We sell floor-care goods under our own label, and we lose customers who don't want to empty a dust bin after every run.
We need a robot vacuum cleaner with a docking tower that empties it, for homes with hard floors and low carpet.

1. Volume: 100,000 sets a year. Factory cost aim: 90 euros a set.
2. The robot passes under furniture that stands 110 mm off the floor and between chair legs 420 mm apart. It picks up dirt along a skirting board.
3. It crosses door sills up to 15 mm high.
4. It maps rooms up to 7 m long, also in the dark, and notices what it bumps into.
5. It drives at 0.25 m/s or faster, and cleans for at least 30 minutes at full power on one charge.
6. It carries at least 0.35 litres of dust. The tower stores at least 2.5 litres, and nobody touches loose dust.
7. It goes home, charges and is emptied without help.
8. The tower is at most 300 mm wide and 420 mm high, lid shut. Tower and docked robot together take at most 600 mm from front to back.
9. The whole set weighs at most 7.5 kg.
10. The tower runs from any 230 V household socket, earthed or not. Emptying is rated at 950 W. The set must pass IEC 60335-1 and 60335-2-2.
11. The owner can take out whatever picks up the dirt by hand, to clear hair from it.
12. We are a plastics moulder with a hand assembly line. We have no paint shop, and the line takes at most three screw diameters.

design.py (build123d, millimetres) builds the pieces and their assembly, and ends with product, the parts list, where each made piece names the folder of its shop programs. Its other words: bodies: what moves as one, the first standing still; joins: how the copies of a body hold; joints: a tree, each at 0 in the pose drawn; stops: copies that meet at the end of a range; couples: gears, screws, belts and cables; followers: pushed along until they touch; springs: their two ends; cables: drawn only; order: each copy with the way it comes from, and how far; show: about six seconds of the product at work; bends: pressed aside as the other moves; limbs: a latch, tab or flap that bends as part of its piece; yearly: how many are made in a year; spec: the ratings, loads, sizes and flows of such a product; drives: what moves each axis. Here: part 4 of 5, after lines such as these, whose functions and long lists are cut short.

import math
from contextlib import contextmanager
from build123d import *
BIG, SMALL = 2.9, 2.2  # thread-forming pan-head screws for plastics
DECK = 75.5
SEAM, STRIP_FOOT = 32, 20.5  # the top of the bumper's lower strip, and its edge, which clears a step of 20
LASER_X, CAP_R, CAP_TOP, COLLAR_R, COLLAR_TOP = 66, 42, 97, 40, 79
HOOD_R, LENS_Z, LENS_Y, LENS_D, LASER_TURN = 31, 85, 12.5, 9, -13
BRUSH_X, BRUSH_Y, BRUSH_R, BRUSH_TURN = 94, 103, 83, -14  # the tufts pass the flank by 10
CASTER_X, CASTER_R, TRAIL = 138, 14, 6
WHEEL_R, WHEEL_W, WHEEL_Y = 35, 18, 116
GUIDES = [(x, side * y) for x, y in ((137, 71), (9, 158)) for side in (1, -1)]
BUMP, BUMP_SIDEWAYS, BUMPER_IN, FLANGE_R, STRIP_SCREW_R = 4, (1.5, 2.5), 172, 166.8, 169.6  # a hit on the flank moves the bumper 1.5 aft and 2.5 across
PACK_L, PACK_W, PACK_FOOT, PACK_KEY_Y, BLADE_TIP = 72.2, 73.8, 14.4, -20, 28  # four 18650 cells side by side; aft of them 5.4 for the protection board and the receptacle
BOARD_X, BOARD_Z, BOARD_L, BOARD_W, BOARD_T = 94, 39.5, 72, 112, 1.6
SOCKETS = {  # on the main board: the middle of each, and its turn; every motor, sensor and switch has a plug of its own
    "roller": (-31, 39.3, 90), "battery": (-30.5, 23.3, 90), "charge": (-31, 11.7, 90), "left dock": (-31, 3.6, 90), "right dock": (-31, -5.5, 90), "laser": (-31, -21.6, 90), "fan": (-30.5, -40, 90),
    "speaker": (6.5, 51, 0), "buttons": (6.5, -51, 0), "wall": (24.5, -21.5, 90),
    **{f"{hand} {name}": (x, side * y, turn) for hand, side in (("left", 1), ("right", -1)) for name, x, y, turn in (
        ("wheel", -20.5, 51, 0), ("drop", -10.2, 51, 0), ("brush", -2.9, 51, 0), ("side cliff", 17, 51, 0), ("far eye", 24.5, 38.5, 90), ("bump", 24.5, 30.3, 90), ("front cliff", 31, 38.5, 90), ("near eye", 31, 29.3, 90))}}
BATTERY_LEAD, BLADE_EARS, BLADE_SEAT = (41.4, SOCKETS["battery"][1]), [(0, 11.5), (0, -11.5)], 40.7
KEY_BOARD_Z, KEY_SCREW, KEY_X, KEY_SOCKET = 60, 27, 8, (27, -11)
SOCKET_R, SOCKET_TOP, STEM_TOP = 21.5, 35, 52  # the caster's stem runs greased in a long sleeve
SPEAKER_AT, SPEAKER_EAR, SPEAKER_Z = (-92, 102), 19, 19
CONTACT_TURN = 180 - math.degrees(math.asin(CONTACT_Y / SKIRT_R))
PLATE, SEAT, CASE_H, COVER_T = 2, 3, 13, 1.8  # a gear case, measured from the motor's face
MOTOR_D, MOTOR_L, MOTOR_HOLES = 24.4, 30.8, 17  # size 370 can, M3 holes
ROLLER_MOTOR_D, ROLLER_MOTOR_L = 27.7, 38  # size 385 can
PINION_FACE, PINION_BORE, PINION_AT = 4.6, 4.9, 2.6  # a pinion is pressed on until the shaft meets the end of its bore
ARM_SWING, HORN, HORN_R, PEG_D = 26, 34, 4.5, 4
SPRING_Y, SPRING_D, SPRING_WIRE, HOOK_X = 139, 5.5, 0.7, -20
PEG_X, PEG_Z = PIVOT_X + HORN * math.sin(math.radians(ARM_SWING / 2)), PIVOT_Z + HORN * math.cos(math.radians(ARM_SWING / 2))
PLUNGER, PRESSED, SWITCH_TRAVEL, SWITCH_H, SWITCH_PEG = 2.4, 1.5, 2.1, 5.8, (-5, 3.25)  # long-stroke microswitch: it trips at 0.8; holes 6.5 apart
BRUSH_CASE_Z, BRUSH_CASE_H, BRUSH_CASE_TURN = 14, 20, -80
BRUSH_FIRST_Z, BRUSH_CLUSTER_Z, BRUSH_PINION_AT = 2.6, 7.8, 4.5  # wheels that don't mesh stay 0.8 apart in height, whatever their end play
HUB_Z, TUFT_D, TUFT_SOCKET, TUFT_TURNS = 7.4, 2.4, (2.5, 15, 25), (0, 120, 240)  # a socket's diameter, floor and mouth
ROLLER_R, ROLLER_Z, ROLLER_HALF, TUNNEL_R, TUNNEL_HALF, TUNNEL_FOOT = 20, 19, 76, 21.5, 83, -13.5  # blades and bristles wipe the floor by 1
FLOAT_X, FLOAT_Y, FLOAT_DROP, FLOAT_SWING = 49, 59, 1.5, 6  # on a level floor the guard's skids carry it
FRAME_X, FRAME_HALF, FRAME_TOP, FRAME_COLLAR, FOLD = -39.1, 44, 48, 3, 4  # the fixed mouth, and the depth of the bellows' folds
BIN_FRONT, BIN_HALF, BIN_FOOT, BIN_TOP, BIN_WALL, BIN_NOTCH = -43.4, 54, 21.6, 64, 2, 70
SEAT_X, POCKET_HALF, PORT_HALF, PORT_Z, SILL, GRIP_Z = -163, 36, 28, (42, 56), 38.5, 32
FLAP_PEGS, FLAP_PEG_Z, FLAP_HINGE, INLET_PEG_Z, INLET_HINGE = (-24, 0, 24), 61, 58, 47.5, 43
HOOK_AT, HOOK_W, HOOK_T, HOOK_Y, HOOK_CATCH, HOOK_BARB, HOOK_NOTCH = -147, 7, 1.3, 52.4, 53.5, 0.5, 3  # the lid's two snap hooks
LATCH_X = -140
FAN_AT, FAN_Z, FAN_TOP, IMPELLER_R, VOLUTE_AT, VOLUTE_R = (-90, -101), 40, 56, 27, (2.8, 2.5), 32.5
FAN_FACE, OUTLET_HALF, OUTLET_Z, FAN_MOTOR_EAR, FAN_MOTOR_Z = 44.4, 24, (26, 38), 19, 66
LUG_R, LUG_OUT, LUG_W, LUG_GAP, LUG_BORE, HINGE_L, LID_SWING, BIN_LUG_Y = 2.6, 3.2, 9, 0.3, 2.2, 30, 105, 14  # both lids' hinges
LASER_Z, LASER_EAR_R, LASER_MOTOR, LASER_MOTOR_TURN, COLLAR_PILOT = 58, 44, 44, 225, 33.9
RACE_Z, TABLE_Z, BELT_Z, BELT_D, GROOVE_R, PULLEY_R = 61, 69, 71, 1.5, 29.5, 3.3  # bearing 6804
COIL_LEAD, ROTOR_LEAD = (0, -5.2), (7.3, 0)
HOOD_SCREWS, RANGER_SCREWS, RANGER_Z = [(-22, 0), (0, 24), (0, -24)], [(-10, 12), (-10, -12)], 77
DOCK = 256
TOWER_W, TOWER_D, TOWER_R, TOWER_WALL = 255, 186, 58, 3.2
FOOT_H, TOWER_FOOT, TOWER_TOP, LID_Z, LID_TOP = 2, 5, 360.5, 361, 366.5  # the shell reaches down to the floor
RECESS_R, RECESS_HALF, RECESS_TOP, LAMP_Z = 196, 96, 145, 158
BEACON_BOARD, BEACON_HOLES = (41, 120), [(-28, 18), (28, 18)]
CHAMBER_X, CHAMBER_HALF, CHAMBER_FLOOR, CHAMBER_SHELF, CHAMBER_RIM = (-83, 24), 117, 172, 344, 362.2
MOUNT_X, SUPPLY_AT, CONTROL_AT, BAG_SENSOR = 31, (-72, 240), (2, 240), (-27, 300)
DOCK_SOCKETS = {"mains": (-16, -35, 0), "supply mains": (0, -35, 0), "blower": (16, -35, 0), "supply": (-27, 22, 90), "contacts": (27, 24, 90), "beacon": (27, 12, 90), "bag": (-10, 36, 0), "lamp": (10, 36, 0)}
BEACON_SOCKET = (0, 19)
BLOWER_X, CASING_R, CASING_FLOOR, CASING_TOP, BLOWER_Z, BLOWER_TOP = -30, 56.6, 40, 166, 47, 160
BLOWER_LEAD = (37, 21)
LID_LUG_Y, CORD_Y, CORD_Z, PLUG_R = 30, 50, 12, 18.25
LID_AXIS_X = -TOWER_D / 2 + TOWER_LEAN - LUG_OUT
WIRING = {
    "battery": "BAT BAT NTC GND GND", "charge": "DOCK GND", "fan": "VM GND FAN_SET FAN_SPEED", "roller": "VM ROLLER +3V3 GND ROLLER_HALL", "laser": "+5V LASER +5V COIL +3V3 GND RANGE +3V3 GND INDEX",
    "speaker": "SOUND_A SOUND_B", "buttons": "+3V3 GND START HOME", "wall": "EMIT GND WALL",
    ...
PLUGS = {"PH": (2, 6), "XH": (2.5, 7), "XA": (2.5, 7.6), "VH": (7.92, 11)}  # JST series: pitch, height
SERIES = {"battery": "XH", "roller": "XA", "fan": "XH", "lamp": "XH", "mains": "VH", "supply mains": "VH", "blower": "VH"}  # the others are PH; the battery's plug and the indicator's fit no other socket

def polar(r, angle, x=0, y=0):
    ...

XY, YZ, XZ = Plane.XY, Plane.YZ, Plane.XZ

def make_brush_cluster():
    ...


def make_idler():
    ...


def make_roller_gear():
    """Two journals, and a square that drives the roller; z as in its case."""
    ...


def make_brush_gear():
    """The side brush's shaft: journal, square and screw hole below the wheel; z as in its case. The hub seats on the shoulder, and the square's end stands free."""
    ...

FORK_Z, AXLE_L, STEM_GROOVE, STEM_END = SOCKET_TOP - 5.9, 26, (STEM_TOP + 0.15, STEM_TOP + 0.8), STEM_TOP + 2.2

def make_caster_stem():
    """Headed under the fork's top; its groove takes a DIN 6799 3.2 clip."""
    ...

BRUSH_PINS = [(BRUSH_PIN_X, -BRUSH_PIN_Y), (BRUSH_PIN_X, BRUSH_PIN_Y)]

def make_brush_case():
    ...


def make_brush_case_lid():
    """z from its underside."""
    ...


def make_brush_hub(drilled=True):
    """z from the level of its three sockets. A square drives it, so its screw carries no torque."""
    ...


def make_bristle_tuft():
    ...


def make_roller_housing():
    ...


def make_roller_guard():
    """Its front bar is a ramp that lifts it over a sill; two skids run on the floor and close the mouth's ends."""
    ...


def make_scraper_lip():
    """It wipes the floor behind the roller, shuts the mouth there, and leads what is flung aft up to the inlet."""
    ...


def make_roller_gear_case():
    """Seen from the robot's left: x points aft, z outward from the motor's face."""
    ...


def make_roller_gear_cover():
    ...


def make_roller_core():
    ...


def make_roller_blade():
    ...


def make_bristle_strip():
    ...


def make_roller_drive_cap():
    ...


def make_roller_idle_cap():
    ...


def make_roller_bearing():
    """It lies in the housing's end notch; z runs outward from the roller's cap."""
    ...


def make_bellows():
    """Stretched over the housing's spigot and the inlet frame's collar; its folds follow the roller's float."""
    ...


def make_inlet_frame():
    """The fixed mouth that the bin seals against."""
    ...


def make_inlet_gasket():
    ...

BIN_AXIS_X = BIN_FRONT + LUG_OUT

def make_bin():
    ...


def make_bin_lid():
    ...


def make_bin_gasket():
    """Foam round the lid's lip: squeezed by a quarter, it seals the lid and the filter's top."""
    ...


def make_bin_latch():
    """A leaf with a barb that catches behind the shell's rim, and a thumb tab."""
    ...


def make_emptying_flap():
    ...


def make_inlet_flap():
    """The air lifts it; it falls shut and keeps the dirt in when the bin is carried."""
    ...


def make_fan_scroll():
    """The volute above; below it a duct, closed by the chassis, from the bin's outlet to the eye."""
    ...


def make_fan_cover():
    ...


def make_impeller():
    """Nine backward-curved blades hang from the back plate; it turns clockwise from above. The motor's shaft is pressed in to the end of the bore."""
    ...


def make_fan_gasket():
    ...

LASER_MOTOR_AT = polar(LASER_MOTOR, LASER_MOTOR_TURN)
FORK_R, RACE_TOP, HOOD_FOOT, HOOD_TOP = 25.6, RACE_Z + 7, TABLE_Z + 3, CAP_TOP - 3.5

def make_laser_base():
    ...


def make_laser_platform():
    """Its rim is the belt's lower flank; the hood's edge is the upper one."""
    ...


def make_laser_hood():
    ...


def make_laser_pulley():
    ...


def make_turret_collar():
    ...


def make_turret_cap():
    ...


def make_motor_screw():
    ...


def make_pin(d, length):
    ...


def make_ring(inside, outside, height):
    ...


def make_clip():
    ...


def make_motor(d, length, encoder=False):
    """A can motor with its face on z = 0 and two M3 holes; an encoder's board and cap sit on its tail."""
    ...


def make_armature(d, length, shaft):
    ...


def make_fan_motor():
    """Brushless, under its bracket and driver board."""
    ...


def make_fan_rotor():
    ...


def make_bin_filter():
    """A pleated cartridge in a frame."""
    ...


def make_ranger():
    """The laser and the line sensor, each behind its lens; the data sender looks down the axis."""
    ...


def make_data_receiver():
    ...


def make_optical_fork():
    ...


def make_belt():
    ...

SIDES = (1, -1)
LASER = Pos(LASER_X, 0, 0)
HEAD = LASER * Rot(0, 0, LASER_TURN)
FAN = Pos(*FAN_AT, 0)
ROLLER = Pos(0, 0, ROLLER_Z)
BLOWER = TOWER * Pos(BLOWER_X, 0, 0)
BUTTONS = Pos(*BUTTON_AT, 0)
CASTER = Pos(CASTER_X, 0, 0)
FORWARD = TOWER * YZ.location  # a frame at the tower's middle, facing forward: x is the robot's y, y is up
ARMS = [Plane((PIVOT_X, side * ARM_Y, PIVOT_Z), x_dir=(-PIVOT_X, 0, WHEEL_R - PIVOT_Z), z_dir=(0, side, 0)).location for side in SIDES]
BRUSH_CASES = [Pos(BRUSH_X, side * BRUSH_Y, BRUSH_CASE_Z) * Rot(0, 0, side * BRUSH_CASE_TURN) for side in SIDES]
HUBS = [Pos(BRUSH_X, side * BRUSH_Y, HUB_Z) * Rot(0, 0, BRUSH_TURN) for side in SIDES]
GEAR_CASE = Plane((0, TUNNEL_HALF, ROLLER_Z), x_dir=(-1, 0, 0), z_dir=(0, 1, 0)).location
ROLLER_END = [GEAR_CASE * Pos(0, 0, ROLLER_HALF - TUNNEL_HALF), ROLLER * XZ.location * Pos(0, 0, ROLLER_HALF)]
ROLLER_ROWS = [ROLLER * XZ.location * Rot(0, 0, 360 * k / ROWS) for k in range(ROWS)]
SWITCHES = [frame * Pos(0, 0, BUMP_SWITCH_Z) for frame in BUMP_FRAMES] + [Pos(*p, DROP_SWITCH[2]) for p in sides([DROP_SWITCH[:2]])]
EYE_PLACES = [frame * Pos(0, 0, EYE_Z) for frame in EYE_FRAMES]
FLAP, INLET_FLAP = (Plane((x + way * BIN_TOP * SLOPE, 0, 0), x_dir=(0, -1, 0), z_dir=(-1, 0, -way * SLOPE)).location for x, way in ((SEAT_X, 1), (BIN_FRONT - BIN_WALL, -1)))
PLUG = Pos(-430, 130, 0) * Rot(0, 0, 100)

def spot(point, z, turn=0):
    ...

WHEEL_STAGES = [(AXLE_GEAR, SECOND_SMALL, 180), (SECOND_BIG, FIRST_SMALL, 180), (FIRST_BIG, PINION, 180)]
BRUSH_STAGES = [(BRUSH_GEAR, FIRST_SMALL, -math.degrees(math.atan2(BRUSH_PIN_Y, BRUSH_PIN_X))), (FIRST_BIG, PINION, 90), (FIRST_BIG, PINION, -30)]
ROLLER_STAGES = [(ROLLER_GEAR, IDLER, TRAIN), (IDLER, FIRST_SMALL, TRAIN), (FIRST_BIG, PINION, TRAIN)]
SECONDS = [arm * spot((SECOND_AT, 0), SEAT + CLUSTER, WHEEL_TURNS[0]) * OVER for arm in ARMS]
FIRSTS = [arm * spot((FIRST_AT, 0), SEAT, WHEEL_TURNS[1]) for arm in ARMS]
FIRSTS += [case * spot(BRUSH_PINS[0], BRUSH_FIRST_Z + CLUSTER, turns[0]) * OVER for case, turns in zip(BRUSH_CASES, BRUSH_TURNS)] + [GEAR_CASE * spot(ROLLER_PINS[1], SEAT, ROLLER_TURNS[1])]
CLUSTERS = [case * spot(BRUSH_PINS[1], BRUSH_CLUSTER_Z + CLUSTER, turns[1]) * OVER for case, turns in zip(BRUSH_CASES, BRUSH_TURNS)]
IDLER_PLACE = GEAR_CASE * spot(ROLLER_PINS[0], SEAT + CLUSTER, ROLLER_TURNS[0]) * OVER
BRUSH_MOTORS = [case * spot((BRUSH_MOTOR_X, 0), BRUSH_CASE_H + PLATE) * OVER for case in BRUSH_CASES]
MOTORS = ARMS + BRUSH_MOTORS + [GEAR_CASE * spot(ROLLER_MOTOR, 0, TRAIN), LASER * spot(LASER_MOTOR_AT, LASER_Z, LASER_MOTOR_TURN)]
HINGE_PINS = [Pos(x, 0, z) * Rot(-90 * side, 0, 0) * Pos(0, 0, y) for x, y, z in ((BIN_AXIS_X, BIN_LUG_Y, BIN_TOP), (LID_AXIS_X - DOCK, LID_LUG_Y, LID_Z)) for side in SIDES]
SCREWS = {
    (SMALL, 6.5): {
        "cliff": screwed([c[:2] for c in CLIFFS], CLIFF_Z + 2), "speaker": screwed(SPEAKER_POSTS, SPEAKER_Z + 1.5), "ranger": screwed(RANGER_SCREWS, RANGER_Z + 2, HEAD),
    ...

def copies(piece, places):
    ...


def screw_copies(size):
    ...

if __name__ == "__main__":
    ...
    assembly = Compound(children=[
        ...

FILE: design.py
        CASTER * Pos(-TRAIL, AXLE_L / 2, CASTER_R) * XZ.location * make_pin(3, AXLE_L),  # Caster axle-1
        CASTER * make_caster_stem(),  # Caster stem-1
        CASTER * Pos(0, 0, STEM_TOP + 0.17) * Rot(0, 0, 90) * make_clip(),  # Caster clip-1
        *copies(make_brush_case(), BRUSH_CASES),  # Brush case
        *copies(make_brush_case_lid(), [case * Pos(0, 0, BRUSH_CASE_H) for case in BRUSH_CASES]),  # Brush case lid
        *copies(make_pin(2, 20), [case * Pos(*p, 0.1) for case in BRUSH_CASES for p in BRUSH_PINS]),  # Brush pin
        *copies(make_brush_cluster(), CLUSTERS),  # Brush cluster
        *copies(make_brush_gear(), [hub * Pos(0, 0, BRUSH_CASE_Z - HUB_Z) for hub in HUBS]),  # Brush gear
        *copies(make_motor(32, 19.5), BRUSH_MOTORS),  # Brush motor
        *copies(make_armature(32, 19.5, BRUSH_PINION_AT + PINION_BORE), BRUSH_MOTORS),  # Brush armature
        *copies(make_brush_hub(), HUBS),  # Brush hub
        *copies(make_bristle_tuft(), [hub * Rot(0, 0, a) for hub in HUBS for a in TUFT_TURNS]),  # Bristle tuft
        ROLLER * make_roller_housing(),  # Roller housing-1
        ROLLER * make_roller_guard(),  # Roller guard-1
        ROLLER * XZ.location * make_scraper_lip(),  # Scraper lip-1
        ROLLER * make_bellows(),  # Bellows-1
        ROLLER * make_inlet_frame(),  # Inlet frame-1
        ROLLER * YZ.offset(FRAME_X - 5.35).location * make_inlet_gasket(),  # Inlet gasket-1
        GEAR_CASE * make_roller_gear_case(),  # Roller gear case-1
        GEAR_CASE * make_roller_gear_cover(),  # Roller gear cover-1
        MOTORS[4] * make_motor(ROLLER_MOTOR_D, ROLLER_MOTOR_L, True),  # Roller motor-1
        MOTORS[4] * make_armature(ROLLER_MOTOR_D, ROLLER_MOTOR_L, PINION_AT + PINION_BORE),  # Roller armature-1
        IDLER_PLACE * make_idler(),  # Idler-1
        GEAR_CASE * make_roller_gear(),  # Roller gear-1
        ROLLER_ROWS[0] * make_roller_core(),  # Roller core-1
        *copies(make_roller_blade(), ROLLER_ROWS[::2]),  # Roller blade
        *copies(make_bristle_strip(), ROLLER_ROWS[1::2]),  # Bristle strip
        ROLLER_END[0] * make_roller_drive_cap(),  # Roller drive cap-1
        ROLLER_END[1] * make_roller_idle_cap(),  # Roller idle cap-1
        ROLLER_END[1] * Pos(0, 0, -8.7) * make_pin(3, 16),  # Roller pin-1
        ROLLER_END[1] * Pos(0, 0, 2.4) * make_roller_bearing(),  # Roller bearing-1
        FAN * make_fan_scroll(),  # Fan scroll-1
        FAN * make_fan_cover(),  # Fan cover-1
        FAN * make_impeller(),  # Impeller-1
        FAN * make_fan_motor(),  # Fan motor-1
        FAN * make_fan_rotor(),  # Fan rotor-1
        FAN * Pos(0, FAN_FACE + 3.7, sum(OUTLET_Z) / 2) * XZ.location * make_fan_gasket(),  # Fan gasket-1
        Pos() * make_bin(),  # Bin-1
        Pos() * make_bin_lid(),  # Bin lid-1
        Pos(0, 0, BIN_TOP - 2) * make_bin_gasket(),  # Bin gasket-1
        Pos() * make_bin_latch(),  # Bin latch-1
        Pos() * make_bin_filter(),  # Bin filter-1
        FLAP * make_emptying_flap(),  # Emptying flap-1
        INLET_FLAP * make_inlet_flap(),  # Inlet flap-1
        *copies(make_pin(2, HINGE_L), HINGE_PINS),  # Hinge pin
        LASER * make_laser_base(),  # Laser base-1
        LASER * Pos(0, 0, RACE_Z) * make_ring(24.3, 32, 7),  # Laser outer race-1
        LASER * Pos(0, 0, RACE_Z) * make_ring(20, 23.8, 7),  # Laser inner race-1
        LASER * Pos(0, 0, RACE_Z) * make_ring(8, 12, 6),  # Fixed coil-1
        LASER * Pos(0, 0, RACE_Z + 1) * make_ring(13, 15.96, 6),  # Turning coil-1
        LASER * make_optical_fork(),  # Optical fork-1
        LASER * make_data_receiver(),  # Data receiver-1
        HEAD * make_laser_platform(),  # Laser platform-1
        HEAD * make_ranger(),  # Ranging module-1

        HEAD * make_laser_hood(),  # Laser hood-1
        MOTORS[5] * make_motor(MOTOR_D, 12.3),  # Laser motor-1
        MOTORS[5] * make_armature(MOTOR_D, 12.3, 14.8),  # Laser armature-1
        LASER * spot(LASER_MOTOR_AT, BELT_Z - 5) * make_laser_pulley(),  # Laser pulley-1
        LASER * Pos(0, 0, BELT_Z) * make_belt(),  # Laser belt-1
        LASER * make_turret_collar(),  # Turret collar-1
        LASER * make_turret_cap(),  # Turret cap-1
        *copies(make_motor_screw(), [m * Pos(0, y * MOTOR_HOLES / 2, PLATE) for m in MOTORS for y in SIDES]),  # Motor screw
        *screw_copies((SMALL, 6.5)),  # Screw 2.2x6.5
        *screw_copies((SMALL, 8)),  # Screw 2.2x8
        *screw_copies((SMALL, 13)),  # Screw 2.2x13
        *screw_copies((BIG, 8)),  # Screw 2.9x8
        *screw_copies((BIG, 9.5)),  # Screw 2.9x9.5
        *screw_copies((BIG, 13)),  # Screw 2.9x13
        *screw_copies((BIG, 16)),  # Screw 2.9x16
        *screw_copies((BIG, 25)),  # Screw 2.9x25
    ])


# ======================================================================= product
UP, DOWN, FORE, AFT, LEFT, RIGHT = [0, 0, 1], [0, 0, -1], [1, 0, 0], [-1, 0, 0], [0, 1, 0], [0, -1, 0]
HANDS = [("left", 1, 1), ("right", 2, -1)]  # name, number of its copies, sign of y
BLACK, GLOSS, GREY, WHITE, SMOKE = "#1c1c1e plastic", "#0c0c0d plastic", "dark grey plastic", "white plastic", "#2a2a2e plastic"


def named(piece, *numbers):
    return [f"{piece}-{k}" for k in numbers or (1,)]


def each(*pieces, number=1):
    return [f"{piece}-{number}" for piece in pieces]


def pair(piece, k):
    """The k-th two copies."""
    return named(piece, 2 * k - 1, 2 * k)


def screws(*sets):
    found = []
    for (d, length), groups_of_size in SCREWS.items():
        row = [name for name, places in groups_of_size.items() for _ in places]
        found += [f"Screw {d}x{length}-{k + 1}" for k, name in enumerate(row) if name in sets]
    return found


def made(material, finish, *pieces, **words):
    return {piece: {"folder": piece.lower().replace(" ", "_"), "material": material, "finish": finish, **words} for piece in pieces}


def bought(name, material, finish, grams, **words):
    return {"bought": name, "material": material, "finish": finish, "grams": grams, **words}


def motor_unit(kind, name, case, armature):
    tapped = [{"male": False, "d": 3, "pitch": 0.5, "from": [0, y * MOTOR_HOLES / 2, 0], "to": [0, y * MOTOR_HOLES / 2, -3]} for y in SIDES]
    return {f"{kind} motor": bought(name, "steel", "zinc steel", case, threads=tapped), f"{kind} armature": bought(name, "steel", "steel", armature)}


def unit(name, material, **parts):
    return {part.replace("_", " "): bought(name, material, finish, grams) for part, (finish, grams) in parts.items()}


PIECES = {
    **made("ABS V0", BLACK, "Tower base", "Tower shell", "Front insert", "Bag chamber"),
    **made("ABS", GLOSS, "Tower lid"),
    **made("acrylic", GLOSS, "Top panel"),
    **made("ABS", BLACK, "Chassis", "Upper shell", "Bumper", "Bumper strip", "Battery cover", "Button", "Turret collar", "Turret cap", "Laser hood", "Bin", "Bin lid", "Roller guard", "Wheel rim", "Brush hub"),
    **made("ABS", GREY, "Duct", "Duct cover", "Bag holder", "Left wheel housing", "Right wheel housing", "Left wheel arm", "Right wheel arm", "Arm cover",
           "Roller housing", "Inlet frame", "Roller core", "Fan scroll", "Fan cover", "Laser base", "Laser platform"),
    **made("PA6", GREY, "Brush case", "Brush case lid"),
    **made("acetal (POM)", GREY, "Roller gear case", "Roller gear cover"),
    **made("PA6-GF30", GREY, "Impeller"),
    **made("PA6-GF30 V0", GREY, "Blower casing", "Casing cap"),
    **made("PC", SMOKE, "Beacon window", "Bumper window"),
    **made("acetal (POM)", WHITE, "Motor pinion", "Second gear", "Brush cluster", "Brush gear", "Idler", "Laser pulley", "Roller drive cap", "Roller idle cap", "Roller bearing"),
    **made("PA6", "#d8d0b8 plastic", "First gear", "Axle gear", "Roller gear"),
    **made("acetal (POM)", BLACK, "Caster fork", "Bin latch"),
    **made("PA6", BLACK, "Caster roller"),
    **made("TPE", "black rubber", "Tyre"),
    **made("rubber EPDM", "black rubber", "Blower mount", "Blower seal", "Scraper lip", "Mouth seal"),
    **made("silicone", "black rubber", "Bellows", "Emptying flap", "Inlet flap"),
    **made("TPE", "dark grey rubber", "Roller blade"),
    **made("foam", "dark grey rubber", "Lid gasket", "Duct gasket", "Bag gasket", "Fan gasket", "Inlet gasket", "Bin gasket", "Chamber filter", "Exhaust filter"),
    **made("brass C260", "nickel", "Charge plate"),
    **made("stainless spring steel 301", "nickel", "Dock contact", flexible=True),
    **made("stainless spring steel 301", "stainless steel", "Bumper spring", flexible=True),
    **made("stainless steel 304", "stainless steel", "Wheel spring"),
    **made("cold-heading steel C10C", "nickel", "Wheel shaft", "Caster stem"),
    **made("FR4", "green plastic", "Main board", "Button board", "Dock board", "Beacon board"),
    **motor_unit("Wheel", "DC motor 370, 14.4 V 0.25 A, stall 1.1 A, 6000 rpm, knurled shaft, with Hall encoder", 34, 20),
    **motor_unit("Roller", "DC motor 385, 14.4 V 0.9 A, stall 4.5 A, 12000 rpm, knurled shaft, with Hall encoder", 48, 28),
    **motor_unit("Brush", "DC motor 32 x 19.5, 14.4 V 0.15 A, 8500 rpm, knurled shaft", 30, 15),
    **motor_unit("Laser", "DC motor 24.4 x 12.3, 5 V 0.08 A, 2300 rpm, knurled shaft", 15, 7),
    **unit("brushless fan motor 14.4 V 30 W, 20000 rpm, knurled shaft, with driver", "steel", Fan_motor=("black plastic", 26), Fan_rotor=("steel", 22)),
    **unit("through-flow vacuum motor 230 V 950 W, 22 kPa, class II, with thermal cut-out and thermal fuse", "steel", Blower_motor=("zinc steel", 690), Blower_rotor=("steel", 330)),
    **unit("long-stroke subminiature microswitch 30 V 0.1 A", "PBT", Microswitch=("black plastic", 0.6), Switch_plunger=("red plastic", 0.05)),
    "Laser outer race": {"bought": "BEARING 6804"}, "Laser inner race": {"bought": "BEARING 6804"},
    # the two coils pass power across their air gap; the data comes back as light
    "Fixed coil": bought("rotary transformer, primary coil 5 V 1.5 W, 200 kHz", "copper", "copper", 2),
    "Turning coil": bought("rotary transformer, secondary coil 5 V 1.5 W, 200 kHz", "copper", "copper", 2),
    "Ranging module": bought("laser triangulation module 5 V 1 W, class 1, 0.15 to 8 m, with rectifier for its coil and infrared data sender", "PC", "black plastic", 28),
    "Data receiver": bought("infrared data receiver 3.3 V 2 mA, 230 kbit/s, logic output", "PC", "black plastic", 0.3),
    "Optical fork": bought("slotted photo interrupter 3.3 V, 3 mm gap", "PC", "black plastic", 0.5),
    "Laser belt": bought("round belt 1.5 x 200, NBR", "rubber NBR", "black rubber", 0.5),  # stretched to 212
    "Infrared sensor": bought("infrared sender and receiver module 3.3 V 20 mA, analogue output", "PC", "black plastic", 2),
    "Docking receiver": bought("infrared receiver module 38 kHz, 3.3 V 1 mA", "PC", "black plastic", 1.5),
    "Cliff sensor": bought("infrared cliff sensor module 3.3 V 20 mA, analogue output", "PC", "black plastic", 2.5),
    "Speaker": bought("loudspeaker 28 mm, 8 ohm 1 W", "steel", "black plastic", 9),
    "Battery": bought("lithium-ion battery pack, four 18650 cells, 14.4 V 2600 mAh, with protection board, thermistor and blade receptacle", "PVC", "blue plastic", 195),
    "Battery socket": bought("battery blade connector, 5 poles, 5 A a pole", "PA6", "black plastic", 2),
    "Bin filter": bought("pleated filter cartridge E11, 80 x 39 x 14, with mesh and foam edge", "PET", WHITE, 16),
    "Dust bag": bought("fleece dust bag 3 L with card collar and self-closing rubber flap", "fabric", "white fabric", 27),
    "Bag sensor": bought("reflective infrared sensor 5 V, 6 mm barrel", "PC", "black plastic", 1),
    "Power supply": bought("enclosed power supply module 230 V to 19 V 1 A, 19 W, class II, with fuse", "PC", "black plastic", 95),
    "Strain relief": bought("cord grommet with strain relief and bend protection, moulded on the cord", "PVC", "black rubber", 3),
    "Mains plug": bought("mains plug CEE 7/17, 250 V 16 A, on 1.5 m of 2 x 0.75 mm2 cord", "PVC", "black plastic", 110),
    "Bristle tuft": bought("nylon bristle tuft 2.4 x 70", "PA6", "black plastic", 0.4, flexible=True),
    "Bristle strip": bought("nylon strip brush 152 long, T back", "PA6", "black plastic", 3, flexible=True),
    "Axle bush": bought("sintered bronze bush 5 x 8 x 4, oiled", "sintered bronze", "bronze", 0.8),
    "Wide washer": bought("wide washer 3.2 x 12 x 0.8", "steel", "zinc steel", 0.7),
    "Foot": {"bought": "FOOT 12x2"}, "Indicator": {"bought": "LED 3"}, "Caster clip": {"bought": "DIN6799 3.2"},
    "Motor screw": {"bought": "ISO7045 M3x4"},  # precoated with thread lock
    "Gear pin": {"bought": "ISO2338 2x14"}, "Brush pin": {"bought": "ISO2338 2x20"},
    "Hinge pin": bought(f"centre-grooved pin 2 x {HINGE_L}, ISO 8742", "steel", "zinc steel", 0.74),
    "Roller pin": bought("half-length grooved pin 3 x 16, ISO 8745", "steel", "zinc steel", 0.9),
    "Caster axle": bought(f"axle pin 3 x {AXLE_L}, knurled at one end", "steel", "zinc steel", 1.4),
    **{f"Screw {d}x{length}": {"bought": f"TAPPING {d}x{length}"} for d, length in SCREWS},
}

BODIES = {
    "dock": ["Tower base-1"],
    "tower lid": each("Tower lid", "Lid gasket"),
    "blower": ["Blower rotor-1"],
    "robot": each("Chassis", "Upper shell", "Top panel", "Bumper spring", "Speaker", "Battery", "Battery socket", "Battery cover", "Main board", "Button board", "Left wheel housing", "Right wheel housing", "Fan scroll", "Fan cover",
                  "Bellows", "Inlet frame", "Inlet gasket", "Fan motor", "Fan gasket", "Laser base", "Laser outer race", "Fixed coil", "Optical fork", "Data receiver", "Laser motor", "Laser belt", "Turret collar", "Turret cap")
    + [copy for piece, count in (("Wide washer", 6), ("Microswitch", 4), ("Infrared sensor", 5), ("Docking receiver", 2), ("Cliff sensor", 4), ("Button", 2), ("Charge plate", 2), ("Wheel spring", 2), ("Brush case", 2), ("Brush case lid", 2),
                                 ("Brush pin", 4), ("Brush motor", 2)) for copy in named(piece, *range(1, count + 1))]
    + named("Motor screw", 5, 6, 7, 8, 11, 12)
    + screws("cliff", "speaker", "battery socket", "charge plate", "fan motor", "eye", "rear eye", "cap", "button", "guide", "float", "leaf", "housing", "board", "laser", "shell", "battery", "brush case", "fan"),
    "bumper": each("Bumper", "Bumper strip", "Bumper window") + screws("strip"),
    "caster": each("Caster fork", "Caster axle", "Caster stem", "Caster clip"),
    "caster roller": ["Caster roller-1"],
    "float": each("Roller housing", "Roller guard", "Scraper lip", "Roller gear case", "Roller gear cover", "Roller motor", "Roller bearing") + pair("Gear pin", 3) + pair("Motor screw", 5) + screws("gear cover", "gear case"),
    "roller": each("Roller gear", "Roller core", "Roller drive cap", "Roller idle cap", "Roller pin") + named("Roller blade", 1, 2, 3) + named("Bristle strip", 1, 2, 3),
    "roller idler": ["Idler-1"],
    "roller first gear": ["First gear-5"],
    "roller motor": ["Roller armature-1", "Motor pinion-5"],
    "fan": each("Fan rotor", "Impeller"),
    "bin": each("Bin", "Bin filter", "Emptying flap", "Inlet flap") + pair("Hinge pin", 1),
    "bin lid": each("Bin lid", "Bin gasket", "Bin latch") + screws("latch"),
    "laser": each("Laser inner race", "Turning coil", "Laser platform", "Ranging module", "Laser hood") + screws("ranger", "hood"),
    "laser motor": each("Laser armature", "Laser pulley"),
}

JOINS = [  # the bellows is stretched on, and the duct is welded by ultrasound
    *[[foot, "Tower base-1", "glue"] for foot in named("Foot", 1, 2, 3, 4)],
    *[[f"{a}-1", f"{b}-1", how] for a, b, how in (
        ("Lid gasket", "Tower lid", "glue"), ("Beacon window", "Front insert", "glue"), ("Indicator", "Tower shell", "glue"), ("Duct", "Duct cover", "weld"), ("Bag sensor", "Bag chamber", "glue"),
        ("Bag gasket", "Bag holder", "glue"), ("Dust bag", "Bag holder", "rests"), ("Chamber filter", "Bag chamber", "rests"), ("Top panel", "Upper shell", "glue"), ("Bumper window", "Bumper", "glue"), ("Caster stem", "Caster fork", "press"),
        ("Caster axle", "Caster fork", "press"), ("Roller guard", "Roller housing", "snap"), ("Scraper lip", "Roller guard", "glue"),
        ("Bellows", "Inlet frame", "press"), ("Inlet gasket", "Inlet frame", "glue"), ("Inlet flap", "Bin", "snap"),
        ("Roller drive cap", "Roller core", "press"), ("Roller idle cap", "Roller core", "press"), ("Roller pin", "Roller idle cap", "press"), ("Impeller", "Fan rotor", "press"),
        ("Fan gasket", "Fan scroll", "glue"), ("Emptying flap", "Bin", "snap"), ("Bin gasket", "Bin lid", "glue"), ("Mouth seal", "Duct cover", "glue"), ("Bin filter", "Bin", "rests"), ("Laser outer race", "Laser base", "glue"), ("Laser inner race", "Laser platform", "glue"),
        ("Fixed coil", "Laser base", "glue"), ("Turning coil", "Laser platform", "glue"), ("Optical fork", "Laser base", "glue"), ("Data receiver", "Laser base", "glue"), ("Laser pulley", "Laser armature", "press"))],
    *[[pin, host, "press"] for host, pins in (("Bin-1", pair("Hinge pin", 1)), ("Tower shell-1", pair("Hinge pin", 2)), ("Roller gear case-1", pair("Gear pin", 3)), ("Chassis-1", pair("Microswitch", 1))) for pin in pins],
    ["Motor pinion-5", "Roller armature-1", "press"],
]


def origin(place):
    return [round(v, 3) for v in place.position]


def hinge(name, on, at, axis, **words):
    return {"name": name, "type": "hinge", "on": on, "moves": name, "at": origin(at) if isinstance(at, Location) else list(at), "axis": axis, **words}


def slide(name, on, at, axis, length, **words):
    return {**hinge(name, on, at, axis, **words), "type": "slide", "range": [0, length]}


def stops(joint, *ends):
    return [{"joint": joint, "at": at, "between": [a, b]} for at, a, b in ends]


def gearing(joints, wheels, stages):
    """The couples of a spur train, from its output to its motor."""
    return [{"follows": joints[k + 1], "drive": joints[k], "ratio": -gear[1] / mate[1], "between": [wheels[k + 1], wheels[k]]} for k, (gear, mate, _) in enumerate(stages)]


def drive(joint, fixed, moving, rated, peak, rpm):
    return {"joint": joint, "by": [fixed, moving], "rated": rated, "peak": peak, "speed": 6 * rpm, "brake": False}


TRAVEL, BIN_PULL, LATCH_BEND, HOOK_BEND, FLAP_SWING, INLET_SWING, KEY_BEND = 400, 150, 3.3, 5, 45, 65, 1.8
JOINTS = [
    {**slide("travel", "dock", (0, 0, WHEEL_R), FORE, TRAVEL, comes_out=True), "moves": "robot"},  # no guide: the robot rolls freely on the floor and steers by its wheels
    hinge("tower lid", "dock", (LID_AXIS_X - DOCK, 0, LID_Z), RIGHT, range=[0, LID_SWING], holds_by="hand"),  # open, it leans on its stop; shut, the suction draws it onto its gasket
    hinge("blower", "dock", BLOWER * Pos(0, 0, BLOWER_Z), UP),
    slide("bumper", "robot", (GUIDES[0][0], 0, SEAM), AFT, BUMP),  # it also moves across and yaws in its four windows
    hinge("caster", "robot", (CASTER_X, 0, SOCKET_TOP), UP),
    hinge("caster roller", "caster", (CASTER_X - TRAIL, 0, CASTER_R), LEFT),
    hinge("float", "robot", (FLOAT_X, 0, ROLLER_Z), LEFT, range=[-FLOAT_DROP, FLOAT_SWING], holds_by="load", lifted=True),  # the floor lifts it
    hinge("roller", "float", ROLLER, LEFT),
    hinge("roller idler", "float", IDLER_PLACE, LEFT),
    hinge("roller first gear", "float", FIRSTS[4], LEFT),
    hinge("roller motor", "float", MOTORS[4], LEFT),
    hinge("fan", "robot", (*FAN_AT, FAN_TOP), DOWN),
    slide("bin", "robot", (BIN_FRONT, 0, BIN_FOOT), AFT, BIN_PULL, comes_out=True, after={"travel": TRAVEL, "latch": LATCH_BEND}),
    hinge("bin lid", "bin", (BIN_AXIS_X, 0, BIN_TOP), LEFT, range=[0, LID_SWING], holds_by=each("Bin lid", "Bin"),
          after={"travel": TRAVEL, "latch": LATCH_BEND, "bin": BIN_PULL, "left hook": HOOK_BEND, "right hook": HOOK_BEND}),
    hinge("laser", "robot", (LASER_X, 0, RACE_Z), UP),
    hinge("laser motor", "robot", MOTORS[5], UP),
]
STOPS = [
    *stops("tower lid", (LID_SWING, "Tower lid-1", "Tower shell-1")),
    *stops("bumper", (0, "Bumper-1", "Chassis-1"), (BUMP, "Bumper-1", "Chassis-1")),
    *stops("float", (-FLOAT_DROP, "Roller housing-1", "Chassis-1"), (FLOAT_SWING, "Roller housing-1", "Upper shell-1")),
    *stops("bin", (0, "Bin-1", "Chassis-1")),
    *stops("bin lid", (0, "Bin lid-1", "Bin-1"), (LID_SWING, "Bin lid-1", "Bin-1")),
]
COUPLES = gearing(["roller", "roller idler", "roller first gear", "roller motor"], ["Roller gear-1", "Idler-1", "First gear-5", "Motor pinion-5"], ROLLER_STAGES)
COUPLES += [{"follows": "laser motor", "drive": "laser", "between": ["Laser pulley-1", "Laser platform-1"], "belt": "Laser belt-1"}]
DRIVES = [
    drive("roller", "Roller motor-1", "Roller armature-1", 0.06, 0.25, 1200),
    drive("fan", "Fan motor-1", "Fan rotor-1", 0.01, 0.03, 20000),  # 2100 Pa
    drive("laser", "Laser motor-1", "Laser armature-1", 0.003, 0.01, 300),
    drive("blower", "Blower motor-1", "Blower rotor-1", 0.17, 0.5, 30000),
]
FOLLOWERS, SPRINGS = [], []

for hand, k, side in HANDS:
    arm, housing, cover = f"{hand.title()} wheel arm-1", f"{hand.title()} wheel housing-1", f"Arm cover-{k}"
    wheel_train = [f"{hand} {part}" for part in ("wheel", "second gear", "first gear", "wheel motor")]
    brush_train = [f"{hand} brush{part}" for part in ("", " first gear", " cluster", " motor")]
    tufts = named("Bristle tuft", 3 * k - 2, 3 * k - 1, 3 * k)
    BODIES[f"{hand} arm"] = [arm, cover, f"Wheel motor-{k}"] + pair("Gear pin", k) + pair("Axle bush", k) + pair("Motor screw", k) + screws(f"{hand} arm")
    BODIES.update(zip(wheel_train, [each("Axle gear", "Wheel shaft", "Wheel rim", "Tyre", number=k), [f"Second gear-{k}"], [f"First gear-{k}"], each("Motor pinion", "Wheel armature", number=k)]))
    BODIES.update(zip(brush_train, [each("Brush gear", "Brush hub", number=k) + tufts + screws(f"{hand} hub"), [f"First gear-{k + 2}"], [f"Brush cluster-{k}"], [f"Motor pinion-{k + 2}", f"Brush armature-{k}"]]))
    JOINS += [[a, b, "press"] for a, b in (
        *[(pin, arm) for pin in pair("Gear pin", k)], *zip(pair("Axle bush", k), (arm, cover)), *[(pin, f"Brush case-{k}") for pin in pair("Brush pin", k)],
        each("Axle gear", "Wheel shaft", number=k), each("Wheel rim", "Wheel shaft", number=k), each("Motor pinion", "Wheel armature", number=k),
        (f"Motor pinion-{k + 2}", f"Brush armature-{k}"), (f"Microswitch-{k + 2}", housing))]
    JOINS += [[tuft, f"Brush hub-{k}", "glue"] for tuft in tufts] + [[*each("Tyre", "Wheel rim", number=k), "overmould"]]
    JOINTS += [hinge(f"{hand} arm", "robot", ARMS[k - 1], RIGHT, range=[0, ARM_SWING], lifted=True)]
    JOINTS += [hinge(name, f"{hand} arm", at, LEFT) for name, at in zip(wheel_train, ((0, side * WHEEL_Y, WHEEL_R), SECONDS[k - 1], FIRSTS[k - 1], ARMS[k - 1]))]
    JOINTS += [hinge(name, "robot", at, [0, 0, -side]) for name, at in zip(brush_train, (HUBS[k - 1], FIRSTS[k + 1], CLUSTERS[k - 1], BRUSH_MOTORS[k - 1]))]
    STOPS += stops(f"{hand} arm", (0, arm, housing), (ARM_SWING, arm, housing))
    COUPLES += gearing(wheel_train, each("Axle gear", "Second gear", "First gear", "Motor pinion", number=k), WHEEL_STAGES)
    COUPLES += gearing(brush_train, [f"Brush gear-{k}", f"First gear-{k + 2}", f"Brush cluster-{k}", f"Motor pinion-{k + 2}"], BRUSH_STAGES)
    DRIVES += [drive(wheel_train[0], f"Wheel motor-{k}", f"Wheel armature-{k}", 0.12, 0.55, 82), drive(brush_train[0], f"Brush motor-{k}", f"Brush armature-{k}", 0.03, 0.15, 150)]
    SPRINGS += [{"copy": f"Wheel spring-{k}", "from": ["robot", [HOOK_X + PEG_D / 2, side * SPRING_Y, PEG_Z]], "to": [f"{hand} arm", [PEG_X - PEG_D / 2, side * SPRING_Y, PEG_Z]]}]
    for name, number, pressed_by in ((f"{hand} bump switch", k, "Bumper-1"), (f"{hand} drop switch", k + 2, arm)):
        BODIES[name] = [f"Switch plunger-{number}"]
        JOINTS += [slide(name, "robot", SWITCHES[number - 1] * Pos(0, 0, 2.9), origin(Rot(*SWITCHES[number - 1].orientation) * Pos(*AFT)), SWITCH_TRAVEL)]
        FOLLOWERS += [{"joint": name, "between": [f"Switch plunger-{number}", pressed_by], "toward": -1}]

LIMBS = [
    {"name": "latch", "of": "Bin latch-1", "box": [[-180, -8, BIN_TOP], [LATCH_X - 8, 8, DECK]], "at": [LATCH_X - 8, 0, BIN_NOTCH - 1.25], "axis": RIGHT, "range": [0, LATCH_BEND]},
    {"name": "flap", "of": "Emptying flap-1", "box": [[-40, SILL, -0.1], [40, FLAP_HINGE, 3]], "at": origin(FLAP * Pos(0, FLAP_HINGE, 0.4)), "axis": LEFT, "range": [0, FLAP_SWING]},
    {"name": "inlet flap", "of": "Inlet flap-1", "box": [[-40, BIN_FOOT, -0.1], [40, INLET_HINGE, 3]], "at": origin(INLET_FLAP * Pos(0, INLET_HINGE, 0.3)), "axis": LEFT, "range": [0, INLET_SWING]},
    *[{"name": f"{hand} hook", "of": "Bin lid-1", "box": [[HOOK_AT - HOOK_W, side * HOOK_Y - 2, HOOK_CATCH - 4], [HOOK_AT + HOOK_W, side * HOOK_Y + 2, BIN_TOP - 0.5]],
       "at": [HOOK_AT, side * (HOOK_Y + HOOK_T / 2), BIN_TOP - 0.5], "axis": [side, 0, 0], "range": [0, HOOK_BEND]} for hand, _, side in HANDS],
    *[{"name": name, "of": f"Button-{k}", "box": [[0, -20, KEY_BOARD_Z], [KEY_SCREW - 5, 20, 80]], "at": origin(BUTTONS * Pos(way * (KEY_SCREW - 5), 0, KEY_BOARD_Z + 5.15)),
       "axis": [0, -way, 0], "range": [0, KEY_BEND]} for name, k, way in (("start button", 1, 1), ("home button", 2, -1))],
]


def put(copies_or_group, way=None, travel=30):
    step = {"put": [copies_or_group] if isinstance(copies_or_group, str) else copies_or_group}
    return {**step, "from": way, "travel": travel} if way else step


def group(name, first, *steps):
    return {"group": name, "steps": [put(first), *steps]}


def wheel_unit(hand, k, side):
    out, inward = [0, side, 0], [0, -side, 0]
    return [
        group(f"{hand} axle", f"Wheel shaft-{k}", put(f"Axle gear-{k}", out)),
        group(f"{hand} arm cover", f"Arm cover-{k}", put(f"Axle bush-{2 * k}", inward)),
        group(f"{hand} wheel", f"Wheel rim-{k}", put(f"Tyre-{k}", out)),
        group(f"{hand} wheel unit", f"{hand.title()} wheel arm-1", put(pair("Gear pin", k) + [f"Axle bush-{2 * k - 1}"], out), put(each("Wheel motor", "Wheel armature", number=k), inward, 45),
              put(pair("Motor screw", k), out), put(f"Motor pinion-{k}", out), put(f"First gear-{k}", out), put(f"@{hand} axle", out, 40), put(f"Second gear-{k}", out),
              put(f"@{hand} arm cover", out), put(screws(f"{hand} arm"), out), put(f"@{hand} wheel", inward, 45)),
    ]


def brush_unit(hand, k):
    tufts = [put(f"Bristle tuft-{3 * k - 2 + n}", [*polar(1, BRUSH_TURN + 120 * n), 0], 15) for n in range(3)]
    return [
        group(f"{hand} brush", f"Brush hub-{k}", *tufts),
        group(f"{hand} brush lid", f"Brush case lid-{k}", put(each("Brush motor", "Brush armature", number=k), UP), put(pair("Motor screw", k + 2), DOWN), put(f"Motor pinion-{k + 2}", DOWN)),
        group(f"{hand} brush drive", f"Brush case-{k}", put(pair("Brush pin", k), UP), put(f"Brush gear-{k}", UP), put(f"First gear-{k + 2}", UP), put(f"Brush cluster-{k}", UP), put(f"@{hand} brush lid", UP)),
    ]


ORDER = [
    # the tower's groups
    group("bag holder", "Bag holder-1", put("Bag gasket-1", AFT)),
    group("chamber", "Bag chamber-1", put(each("Bag sensor", "Power supply", "Dock board"), FORE), put(screws("supply", "dock board"), FORE), {"put": ["@bag holder"], "path": [[-12, 0, 0], [0, 0, 90]]}),
    group("duct", "Duct-1", put("Duct cover-1", FORE), put("Mouth seal-1", FORE)),
    group("front", "Front insert-1", put("Beacon window-1", FORE, 50), put(pair("Dock contact", 1), AFT, 50), put(screws("dock contact"), AFT, 50), put("@duct", AFT, 60),
          put(screws("insert"), AFT), put("Beacon board-1", AFT), put(screws("beacon"), AFT)),
    group("tower shell", "Tower shell-1", put("Indicator-1", AFT, 12)),
    group("tower lid", "Tower lid-1", put("Lid gasket-1", DOWN)),
    # the robot's groups
    *[step for hand, k, side in HANDS for step in wheel_unit(hand, k, side) + brush_unit(hand, k)],
    group("caster", "Caster fork-1", put("Caster stem-1", DOWN, 45), put("Caster roller-1", DOWN), put("Caster axle-1", LEFT)),
    group("roller", "Roller core-1", put(named("Roller blade", 1, 2, 3) + named("Bristle strip", 1, 2, 3), LEFT, 160), put("Roller drive cap-1", LEFT), put("Roller idle cap-1", RIGHT),
          put("Roller pin-1", RIGHT), put("Roller bearing-1", RIGHT)),
    group("guard", "Roller guard-1", put("Scraper lip-1", DOWN)),
    group("mouth", "Inlet frame-1", put("Inlet gasket-1", AFT), put("Bellows-1", FORE)),
    group("roller unit", "Roller housing-1", put("@roller", DOWN, 45), put("@guard", DOWN), put("Roller gear case-1", LEFT), put(screws("gear case"), UP), put(pair("Gear pin", 3), LEFT),
          {"put": each("Roller motor", "Roller armature"), "path": [[0, -9, 0], [0, 0, 40]]}, put(pair("Motor screw", 5), LEFT), put("Motor pinion-5", LEFT), put("First gear-5", LEFT), put("Idler-1", LEFT),
          put("Roller gear-1", LEFT), put("Roller gear cover-1", LEFT), put(screws("gear cover"), LEFT), put("@mouth", AFT)),
    group("fan scroll", "Fan scroll-1", put("Fan gasket-1", LEFT)),
    group("fan top", "Fan cover-1", put(each("Fan motor", "Fan rotor"), UP), put(screws("fan motor"), UP), put("Impeller-1", DOWN)),
    group("bin lid", "Bin lid-1", put("Bin gasket-1", DOWN, 40), put("Bin latch-1", UP), put(screws("latch"), UP)),
    group("bin", "Bin-1", put("Emptying flap-1", AFT), {"put": ["Inlet flap-1"], "path": [[-8, 0, 0], [0, 0, 45]]}, put("Bin filter-1", UP, 45), put("@bin lid", UP, 40), put("Hinge pin-1", LEFT, 45), put("Hinge pin-2", RIGHT, 45)),
    group("bumper", "Bumper-1", put("Bumper window-1", FORE, 180), put("Bumper strip-1", DOWN), put(screws("strip"), UP, 55)),
    group("laser head", "Laser platform-1", put("Turning coil-1", DOWN), put("Ranging module-1", UP), put(screws("ranger"), UP), put("Laser hood-1", UP), put(screws("hood"), DOWN)),
    group("laser", "Laser base-1", put(each("Laser outer race", "Laser inner race"), UP), put(each("Fixed coil", "Optical fork"), UP), put("Data receiver-1", DOWN), put(each("Laser motor", "Laser armature"), DOWN), put(pair("Motor screw", 6), UP),
          put("Laser pulley-1", UP), put("@laser head", UP), {"put": ["Laser belt-1"], "in_place": "opened"}),
    group("top", "Upper shell-1", put("Turret collar-1", UP), put("Top panel-1", UP), put("Turret cap-1", UP), put(screws("cap"), DOWN), put(pair("Button", 1), DOWN), put("Button board-1", DOWN), put(screws("button"), DOWN),
          put("@laser", DOWN, 80), put(screws("laser"), DOWN), put(pair("Docking receiver", 1), DOWN, 60),
          *[{"put": [f"Charge plate-{k}"], "path": [[*polar(-3, side * CONTACT_TURN), 0], [0, 0, -60]]} for _, k, side in HANDS], put(screws("charge plate", "rear eye"), DOWN, 60)),
    group("robot", "Chassis-1", put("@caster", DOWN, 48), put("Caster clip-1", RIGHT, 8),
          put(named("Cliff sensor", 1, 2, 3, 4) + pair("Microswitch", 1) + pair("Switch plunger", 1) + each("Speaker", "Battery socket"), UP, 50), put(screws("cliff", "speaker", "battery socket"), UP, 50),
          *[put(part, UP, 70) for hand, k, _ in HANDS for part in (f"@{hand} wheel unit", f"{hand.title()} wheel housing-1", each("Microswitch", "Switch plunger", number=k + 2))],
          put(screws("housing"), UP, 50), put(pair("Wheel spring", 1), UP), put("@roller unit", UP, 70), {"put": pair("Wide washer", 3), "path": [[0, 0, 4], [3, 0, 0], [0, 0, 46]]}, put(screws("float"), UP, 50),
          put("@left brush drive", UP, 60), put("@right brush drive", UP, 60), put(screws("brush case"), UP, 50),
          put("Main board-1", UP), put(screws("board"), UP), put("@fan scroll", UP, 60), put("@fan top", UP), put(screws("fan"), UP), put("@bin", AFT, 150),
          put("@bumper", UP, 60), put(named("Wide washer", 1, 2, 3, 4), UP, 50), put(screws("guide"), UP, 50), put(named("Infrared sensor", 1, 2, 3, 4, 5) + ["Bumper spring-1"], UP, 40), put(screws("eye", "leaf"), UP, 40),
          put("@top", UP, 70), put(screws("shell"), DOWN, 70), put("Battery-1", DOWN), put("Battery cover-1", DOWN), put(screws("battery"), DOWN),
          *[put(part, DOWN) for hand, _, _ in HANDS for part in (f"@{hand} brush", screws(f"{hand} hub"))]),
    # the tower, from its base up; then the robot backs in
    put("Tower base-1"), put(named("Foot", 1, 2, 3, 4), DOWN, 10), put("Blower casing-1", UP), put(screws("casing"), UP, 140), put("Exhaust filter-1", UP, 130), put("Blower mount-1", UP, 130),
    put(each("Blower motor", "Blower rotor"), UP, 130), put("Blower seal-1", UP), put("Casing cap-1", UP), put("@chamber", UP), put(screws("chamber"), UP, 210), put("Duct gasket-1", FORE),
    put("@front", FORE, 70), put(screws("duct"), FORE, 45), put("Strain relief-1", UP, 20), put("@tower shell", UP, 365), put(screws("tower"), UP), put(screws("base"), AFT), put("Chamber filter-1", UP, 190), put("Dust bag-1", UP, 190),
    put("@tower lid", UP), put("Hinge pin-3", LEFT, 45), put("Hinge pin-4", RIGHT, 45), put("Mains plug-1", AFT), put("@robot", FORE, 60),
]


def run(distance, seconds, turns):
    rolled = lambda radius: round(math.degrees(distance / radius))
    spin = {"laser": 720 * turns, "roller": 1440 * turns, "fan": 2880 * turns, "left brush": 360 * turns, "right brush": 360 * turns}
    return {"move": {"travel": distance, "left wheel": rolled(WHEEL_R), "right wheel": rolled(WHEEL_R), "caster roller": rolled(CASTER_R), **spin}, "seconds": seconds, "steady": True}


SHOW = [
    {"move": {"inlet flap": INLET_SWING}, "seconds": 0.2}, run(300, 2, 3), {"move": {"bumper": BUMP, "float": FLOAT_SWING / 2}, "seconds": 0.2}, {"move": {"bumper": 0, "float": 0}, "seconds": 0.2}, run(0, 2, 6),
    {"move": {"flap": FLAP_SWING, "blower": 3600}, "seconds": 0.6}, {"move": {"flap": 0, "inlet flap": 0, "blower": 7200}, "seconds": 0.4},
    {"move": {"tower lid": LID_SWING}, "seconds": 0.7}, {"move": {"tower lid": 0}, "seconds": 0.7},
]


def cable(d, start, *between, end, on=("robot", "robot"), across=(1, 2, 3), pitch=None):
    """Leads side by side, which fan out to their pins. start is (point, heading), end is (pins, heading); the points between are passed smoothly."""
    pins = [(net, Vector(*point)) for net, point in end[0]]
    points = [Vector(*p) for p in (start[0], *between)] + [sum((point for _, point in pins), Vector()) / len(pins)]
    headings = [h.normalized() for h in (Vector(*start[1]), *[(b - a).normalized() + (c - b).normalized() for a, b, c in zip(points, points[1:], points[2:])], Vector(*end[1]))]
    bodies, beside, leads = [on[0]] + [on[1]] * (len(points) - 1), [Vector(*across)], []
    for heading in headings:
        beside.append((beside[-1] - heading * beside[-1].dot(heading)).normalized())
    for k, (net, pin) in enumerate(pins):
        row = k - (len(pins) - 1) / 2
        way = [p + n * row * (pitch if pitch and p == points[0] else d) for p, n in zip(points[:-1], beside[1:])] + [pin]
        leads.append({"d": d, "finish": f"{COLOURS.get(net, 'white')} rubber", "through": [[body, [round(v, 2) for v in p], [round(v, 3) for v in h]] for body, p, h in zip(bodies, way, headings)]})
    return leads


def leaves(place, point, heading):
    """A terminal of a placed part, and the way its lead sets out."""
    return tuple((place * Pos(*point)).position), tuple((Rot(*place.orientation) * Pos(*heading)).position)


def socket(name, first=1, last=None):
    """The pins from first to last, or all pins, at the top of a socket on the main board or the dock board."""
    board_frame, (x, y, turn) = (Pos(BOARD_X, 0, BOARD_Z), SOCKETS[name]) if name in SOCKETS else (FORWARD * Pos(*CONTROL_AT, MOUNT_X), DOCK_SOCKETS[name])
    pitch, height = PLUGS[SERIES.get(name, "PH")]
    frame, row = board_frame * spot((x, y), BOARD_T + height, turn), WIRING[name].split()
    return [(row[k], leaves(frame, ((k - (len(row) - 1) / 2) * pitch, 0.55, 0), DOWN)[0]) for k in range(first - 1, last or len(row))], leaves(frame, (0, 0, 0), DOWN)[1]


def handed(side, *points):
    return [(x, side * y, z) for x, y, z in points]


def laser_loop(z):
    """The laser unit's leads lie in a loop over the roller, one group above the other."""
    return [(x, y, z) for x, y in ((44, -9), (16, -10), (-8, -14), (-15, -28), (-1, -37), (13, -25), (27, -15), (46, -15))]


def in_tower(*points):
    return [(x - DOCK, y, z) for x, y, z in points]


# Rails. 230 V, 4.2 A: cord, dock board (fuse T6.3A), then the relay to the blower, and the power supply.
#   19 V, 1 A: power supply, dock board, switch, dock contacts, charge plates, the main board's charger (0.74 A, then 16.8 V; it needs no controller, so it wakes a flat pack), battery.
#   5 V, 0.1 A in the tower, from a step-down converter: beacon, bag sensor, indicator.
#   14.4 V, 4 A (10 for the instant of a stall, which the controller cuts): battery, fuse 10 A, main switch. The start button or the dock closes that switch and the controller holds it; open, it leaves the pack no load.
#   From it 5 V, 1 A (laser unit, loudspeaker) and 3.3 V, 0.5 A (controller, radio, gyroscope, sensors); the infrared senders hang on a pulsed branch, EMIT.
# Loads. Wheel motors: DRV8871 bridges, 3.6 A peak, with their Hall encoders. Roller motor: a power transistor, a shunt, a 3 A plug, and Hall input. Brush motors: a transistor, a shunt and a 0.3 A PTC each.
#   Fan: its own driver, with speed input and output. Laser motor: a transistor. Ranging module: a transistor chops the fixed coil at 200 kHz and the module rectifies what the turning coil takes up;
#   its data comes back as light along the axis to the data receiver, and the fork gives its angle. Cliff, obstacle and wall sensors: analogue inputs. Bump and drop switches, docking receivers: digital inputs.
#   Either button, a lifted wheel or a cliff makes the controller cut all drives; a long press on start switches the robot off.
COLOURS = {"GND": "black", "cord": "black", "NEUTRAL": "blue", "FUSED": "brown", "SWITCHED": "brown", **dict.fromkeys(("BAT", "VM", "DOCK", "CHARGE", "LAMP", "+19V", "+5V", "+3V3", "EMIT", "L_FEED", "R_FEED"), "red")}
RANGER_PINS = [(net, (HEAD * Pos(ROTOR_LEAD[0] + x, 0, RANGER_Z)).position) for net, x in (("COIL", -0.3), ("COIL", 0.3))]
MAINS_PINS = [("cord", (MOUNT_X + BOARD_T + PLUGS["VH"][1] - DOCK, CONTROL_AT[0] + DOCK_SOCKETS["mains"][0], CONTROL_AT[1] + DOCK_SOCKETS["mains"][1]))]
DOCKED = ("dock", "dock")
HARNESS = [  # the laser's and the buttons' leads have loops, so that the upper shell can be tilted up on its tail while they are plugged in
    cable(1.5, ((*BATTERY_LEAD, BLADE_TIP), UP), (*BATTERY_LEAD, 39), (*BATTERY_LEAD, 45), (53, BATTERY_LEAD[1], 56), end=socket("battery"), across=LEFT),
    cable(1, leaves(MOTORS[4], (0, 0, -ROLLER_MOTOR_L - 5.5), DOWN), (42, 31.5, 54.6), (50, 33.5, 55.2), (57.5, 37.5, 54.4), end=socket("roller"), on=("float", "robot"), across=FORE),
    cable(1.1, leaves(FAN, (*polar(13, 30), FAN_MOTOR_Z + 1.2), (*polar(1, 30), 0)), (-66, -82, 67), (-52, -66, 65), (-30, -63, 60), (5, -64, 55), (36, -57, 55), (55, -46.5, 56), end=socket("fan"), across=LEFT),
    cable(0.9, ((-84, 95, SPEAKER_Z + 1.5), UP), (-80, 88, 42), (-66, 68, 56), (-42, 65, 57), (-22, 52, 56), (-12, 28, 54), (10, 17, 53.5), (56, 16.5, 53.5), (88, 28, 54), (98, 43, 55), end=socket("speaker")),
    cable(0.9, leaves(BUTTONS, (KEY_SOCKET[0] + 3.8, KEY_SOCKET[1], KEY_BOARD_Z + 4), FORE), (102, -79, 64), (122, -89, 64.5), (139, -78, 64.5), (128, -65, 64), (108, -60, 61), end=socket("buttons"), across=LEFT, pitch=2),
    cable(0.8, leaves(MOTORS[5], (-MOTOR_D / 2, 0, -7), AFT), (50, -14.5, 50.4), *laser_loop(49.8), (55, -22, 51.5), (60, -27.5, 52), end=socket("laser", 1, 2), across=LEFT),
    cable(0.6, leaves(LASER, (*COIL_LEAD, RACE_Z), DOWN), (65.7, -5.8, 56), (58, -8, 51.5), *laser_loop(50.8), (57.5, -21, 52.6), end=socket("laser", 3, 4), across=LEFT),
    cable(0.6, leaves(LASER, (0, 0, LASER_Z - 1), DOWN), (59, -3.5, 52.4), *laser_loop(51.7), (57.5, -18.5, 53.2), end=socket("laser", 5, 7), across=LEFT),
    cable(0.6, leaves(LASER, (FORK_R, 0, LASER_Z + PLATE), DOWN), (LASER_X + FORK_R - 0.5, -0.3, 56.5), (83, -5, 53), (62, -10, 54.6), *laser_loop(52.6), (57.5, -14.5, 53.4), end=socket("laser", 8, 10), across=LEFT),
    cable(0.6, leaves(HEAD, (*ROTOR_LEAD, RACE_TOP), UP), end=(RANGER_PINS, UP), on=("laser", "laser"), across=(*polar(1, LASER_TURN), 0)),

    cable(0.8, leaves(EYE_PLACES[0], (7, 6.5, 8), LEFT), (62, -152, 53), (77, -147.5, 53), (92, -126, 57), (113, -92, 59), (116, -60, 58), (113, -32, 55), end=socket("wall")),
    cable(5.6, leaves(PLUG, (-48, 0, PLUG_R), AFT), *in_tower((-152, 58, 15), *[(x, CORD_Y, CORD_Z) for x in (-122, -112, -84, -76)], (-40, 56, 17), (0, 48, 20), (20, 10, 22), (22, -35, 26), (32, -64, 55),
                                                           (40, -62, 120), (66, -38, 170), (66, -21, 198)), end=(MAINS_PINS, AFT), on=DOCKED),
    cable(1.9, leaves(BLOWER, (*BLOWER_LEAD, BLOWER_TOP - 30), DOWN), *in_tower(*[(BLOWER_X + BLOWER_LEAD[0], BLOWER_LEAD[1], z) for z in (54, 46)], (9, 8, 29), (12, -30, 31), (22, -56, 60), (36, -48, 130),
                                                                                (62, -8, 176), (61, 14, 199)), end=socket("blower"), on=DOCKED),
    cable(1.8, leaves(FORWARD, (SUPPLY_AT[0] + 10, SUPPLY_AT[1] - 20, MOUNT_X + 23), UP), *in_tower((68, -48, 217), (70, -24, 214), (60, -2, 207)), end=socket("supply mains"), on=DOCKED),
    cable(1.4, leaves(FORWARD, (SUPPLY_AT[0] + 10, SUPPLY_AT[1] + 20, MOUNT_X + 23), UP), *in_tower((65, -46, 261), (54, -28, 262)), end=socket("supply"), on=DOCKED),
    cable(0.9, leaves(FORWARD, (*BAG_SENSOR, CHAMBER_X[1] + 4.6), UP), *in_tower((42, -25, 297), (49, -12, 285)), end=socket("bag"), on=DOCKED, across=LEFT),
    cable(0.9, leaves(FORWARD, (BEACON_SOCKET[0], BEACON_BOARD[1] + BEACON_SOCKET[1], BEACON_BOARD[0] + BOARD_T + 6), UP), *in_tower((55, 2.5, 147), (54.5, 22, 170), (53, 33, 215), (50, 30, 245)),
          end=socket("beacon"), on=DOCKED, across=LEFT, pitch=2),
    cable(0.9, leaves(FORWARD, (0, LAMP_Z, TOWER_D / 2 - TOWER_WALL - 6.5), DOWN), *in_tower((76, 0, 168), (76, 4, 220), (56, 11, 270)), end=socket("lamp"), on=DOCKED, across=LEFT, pitch=2.5),
]
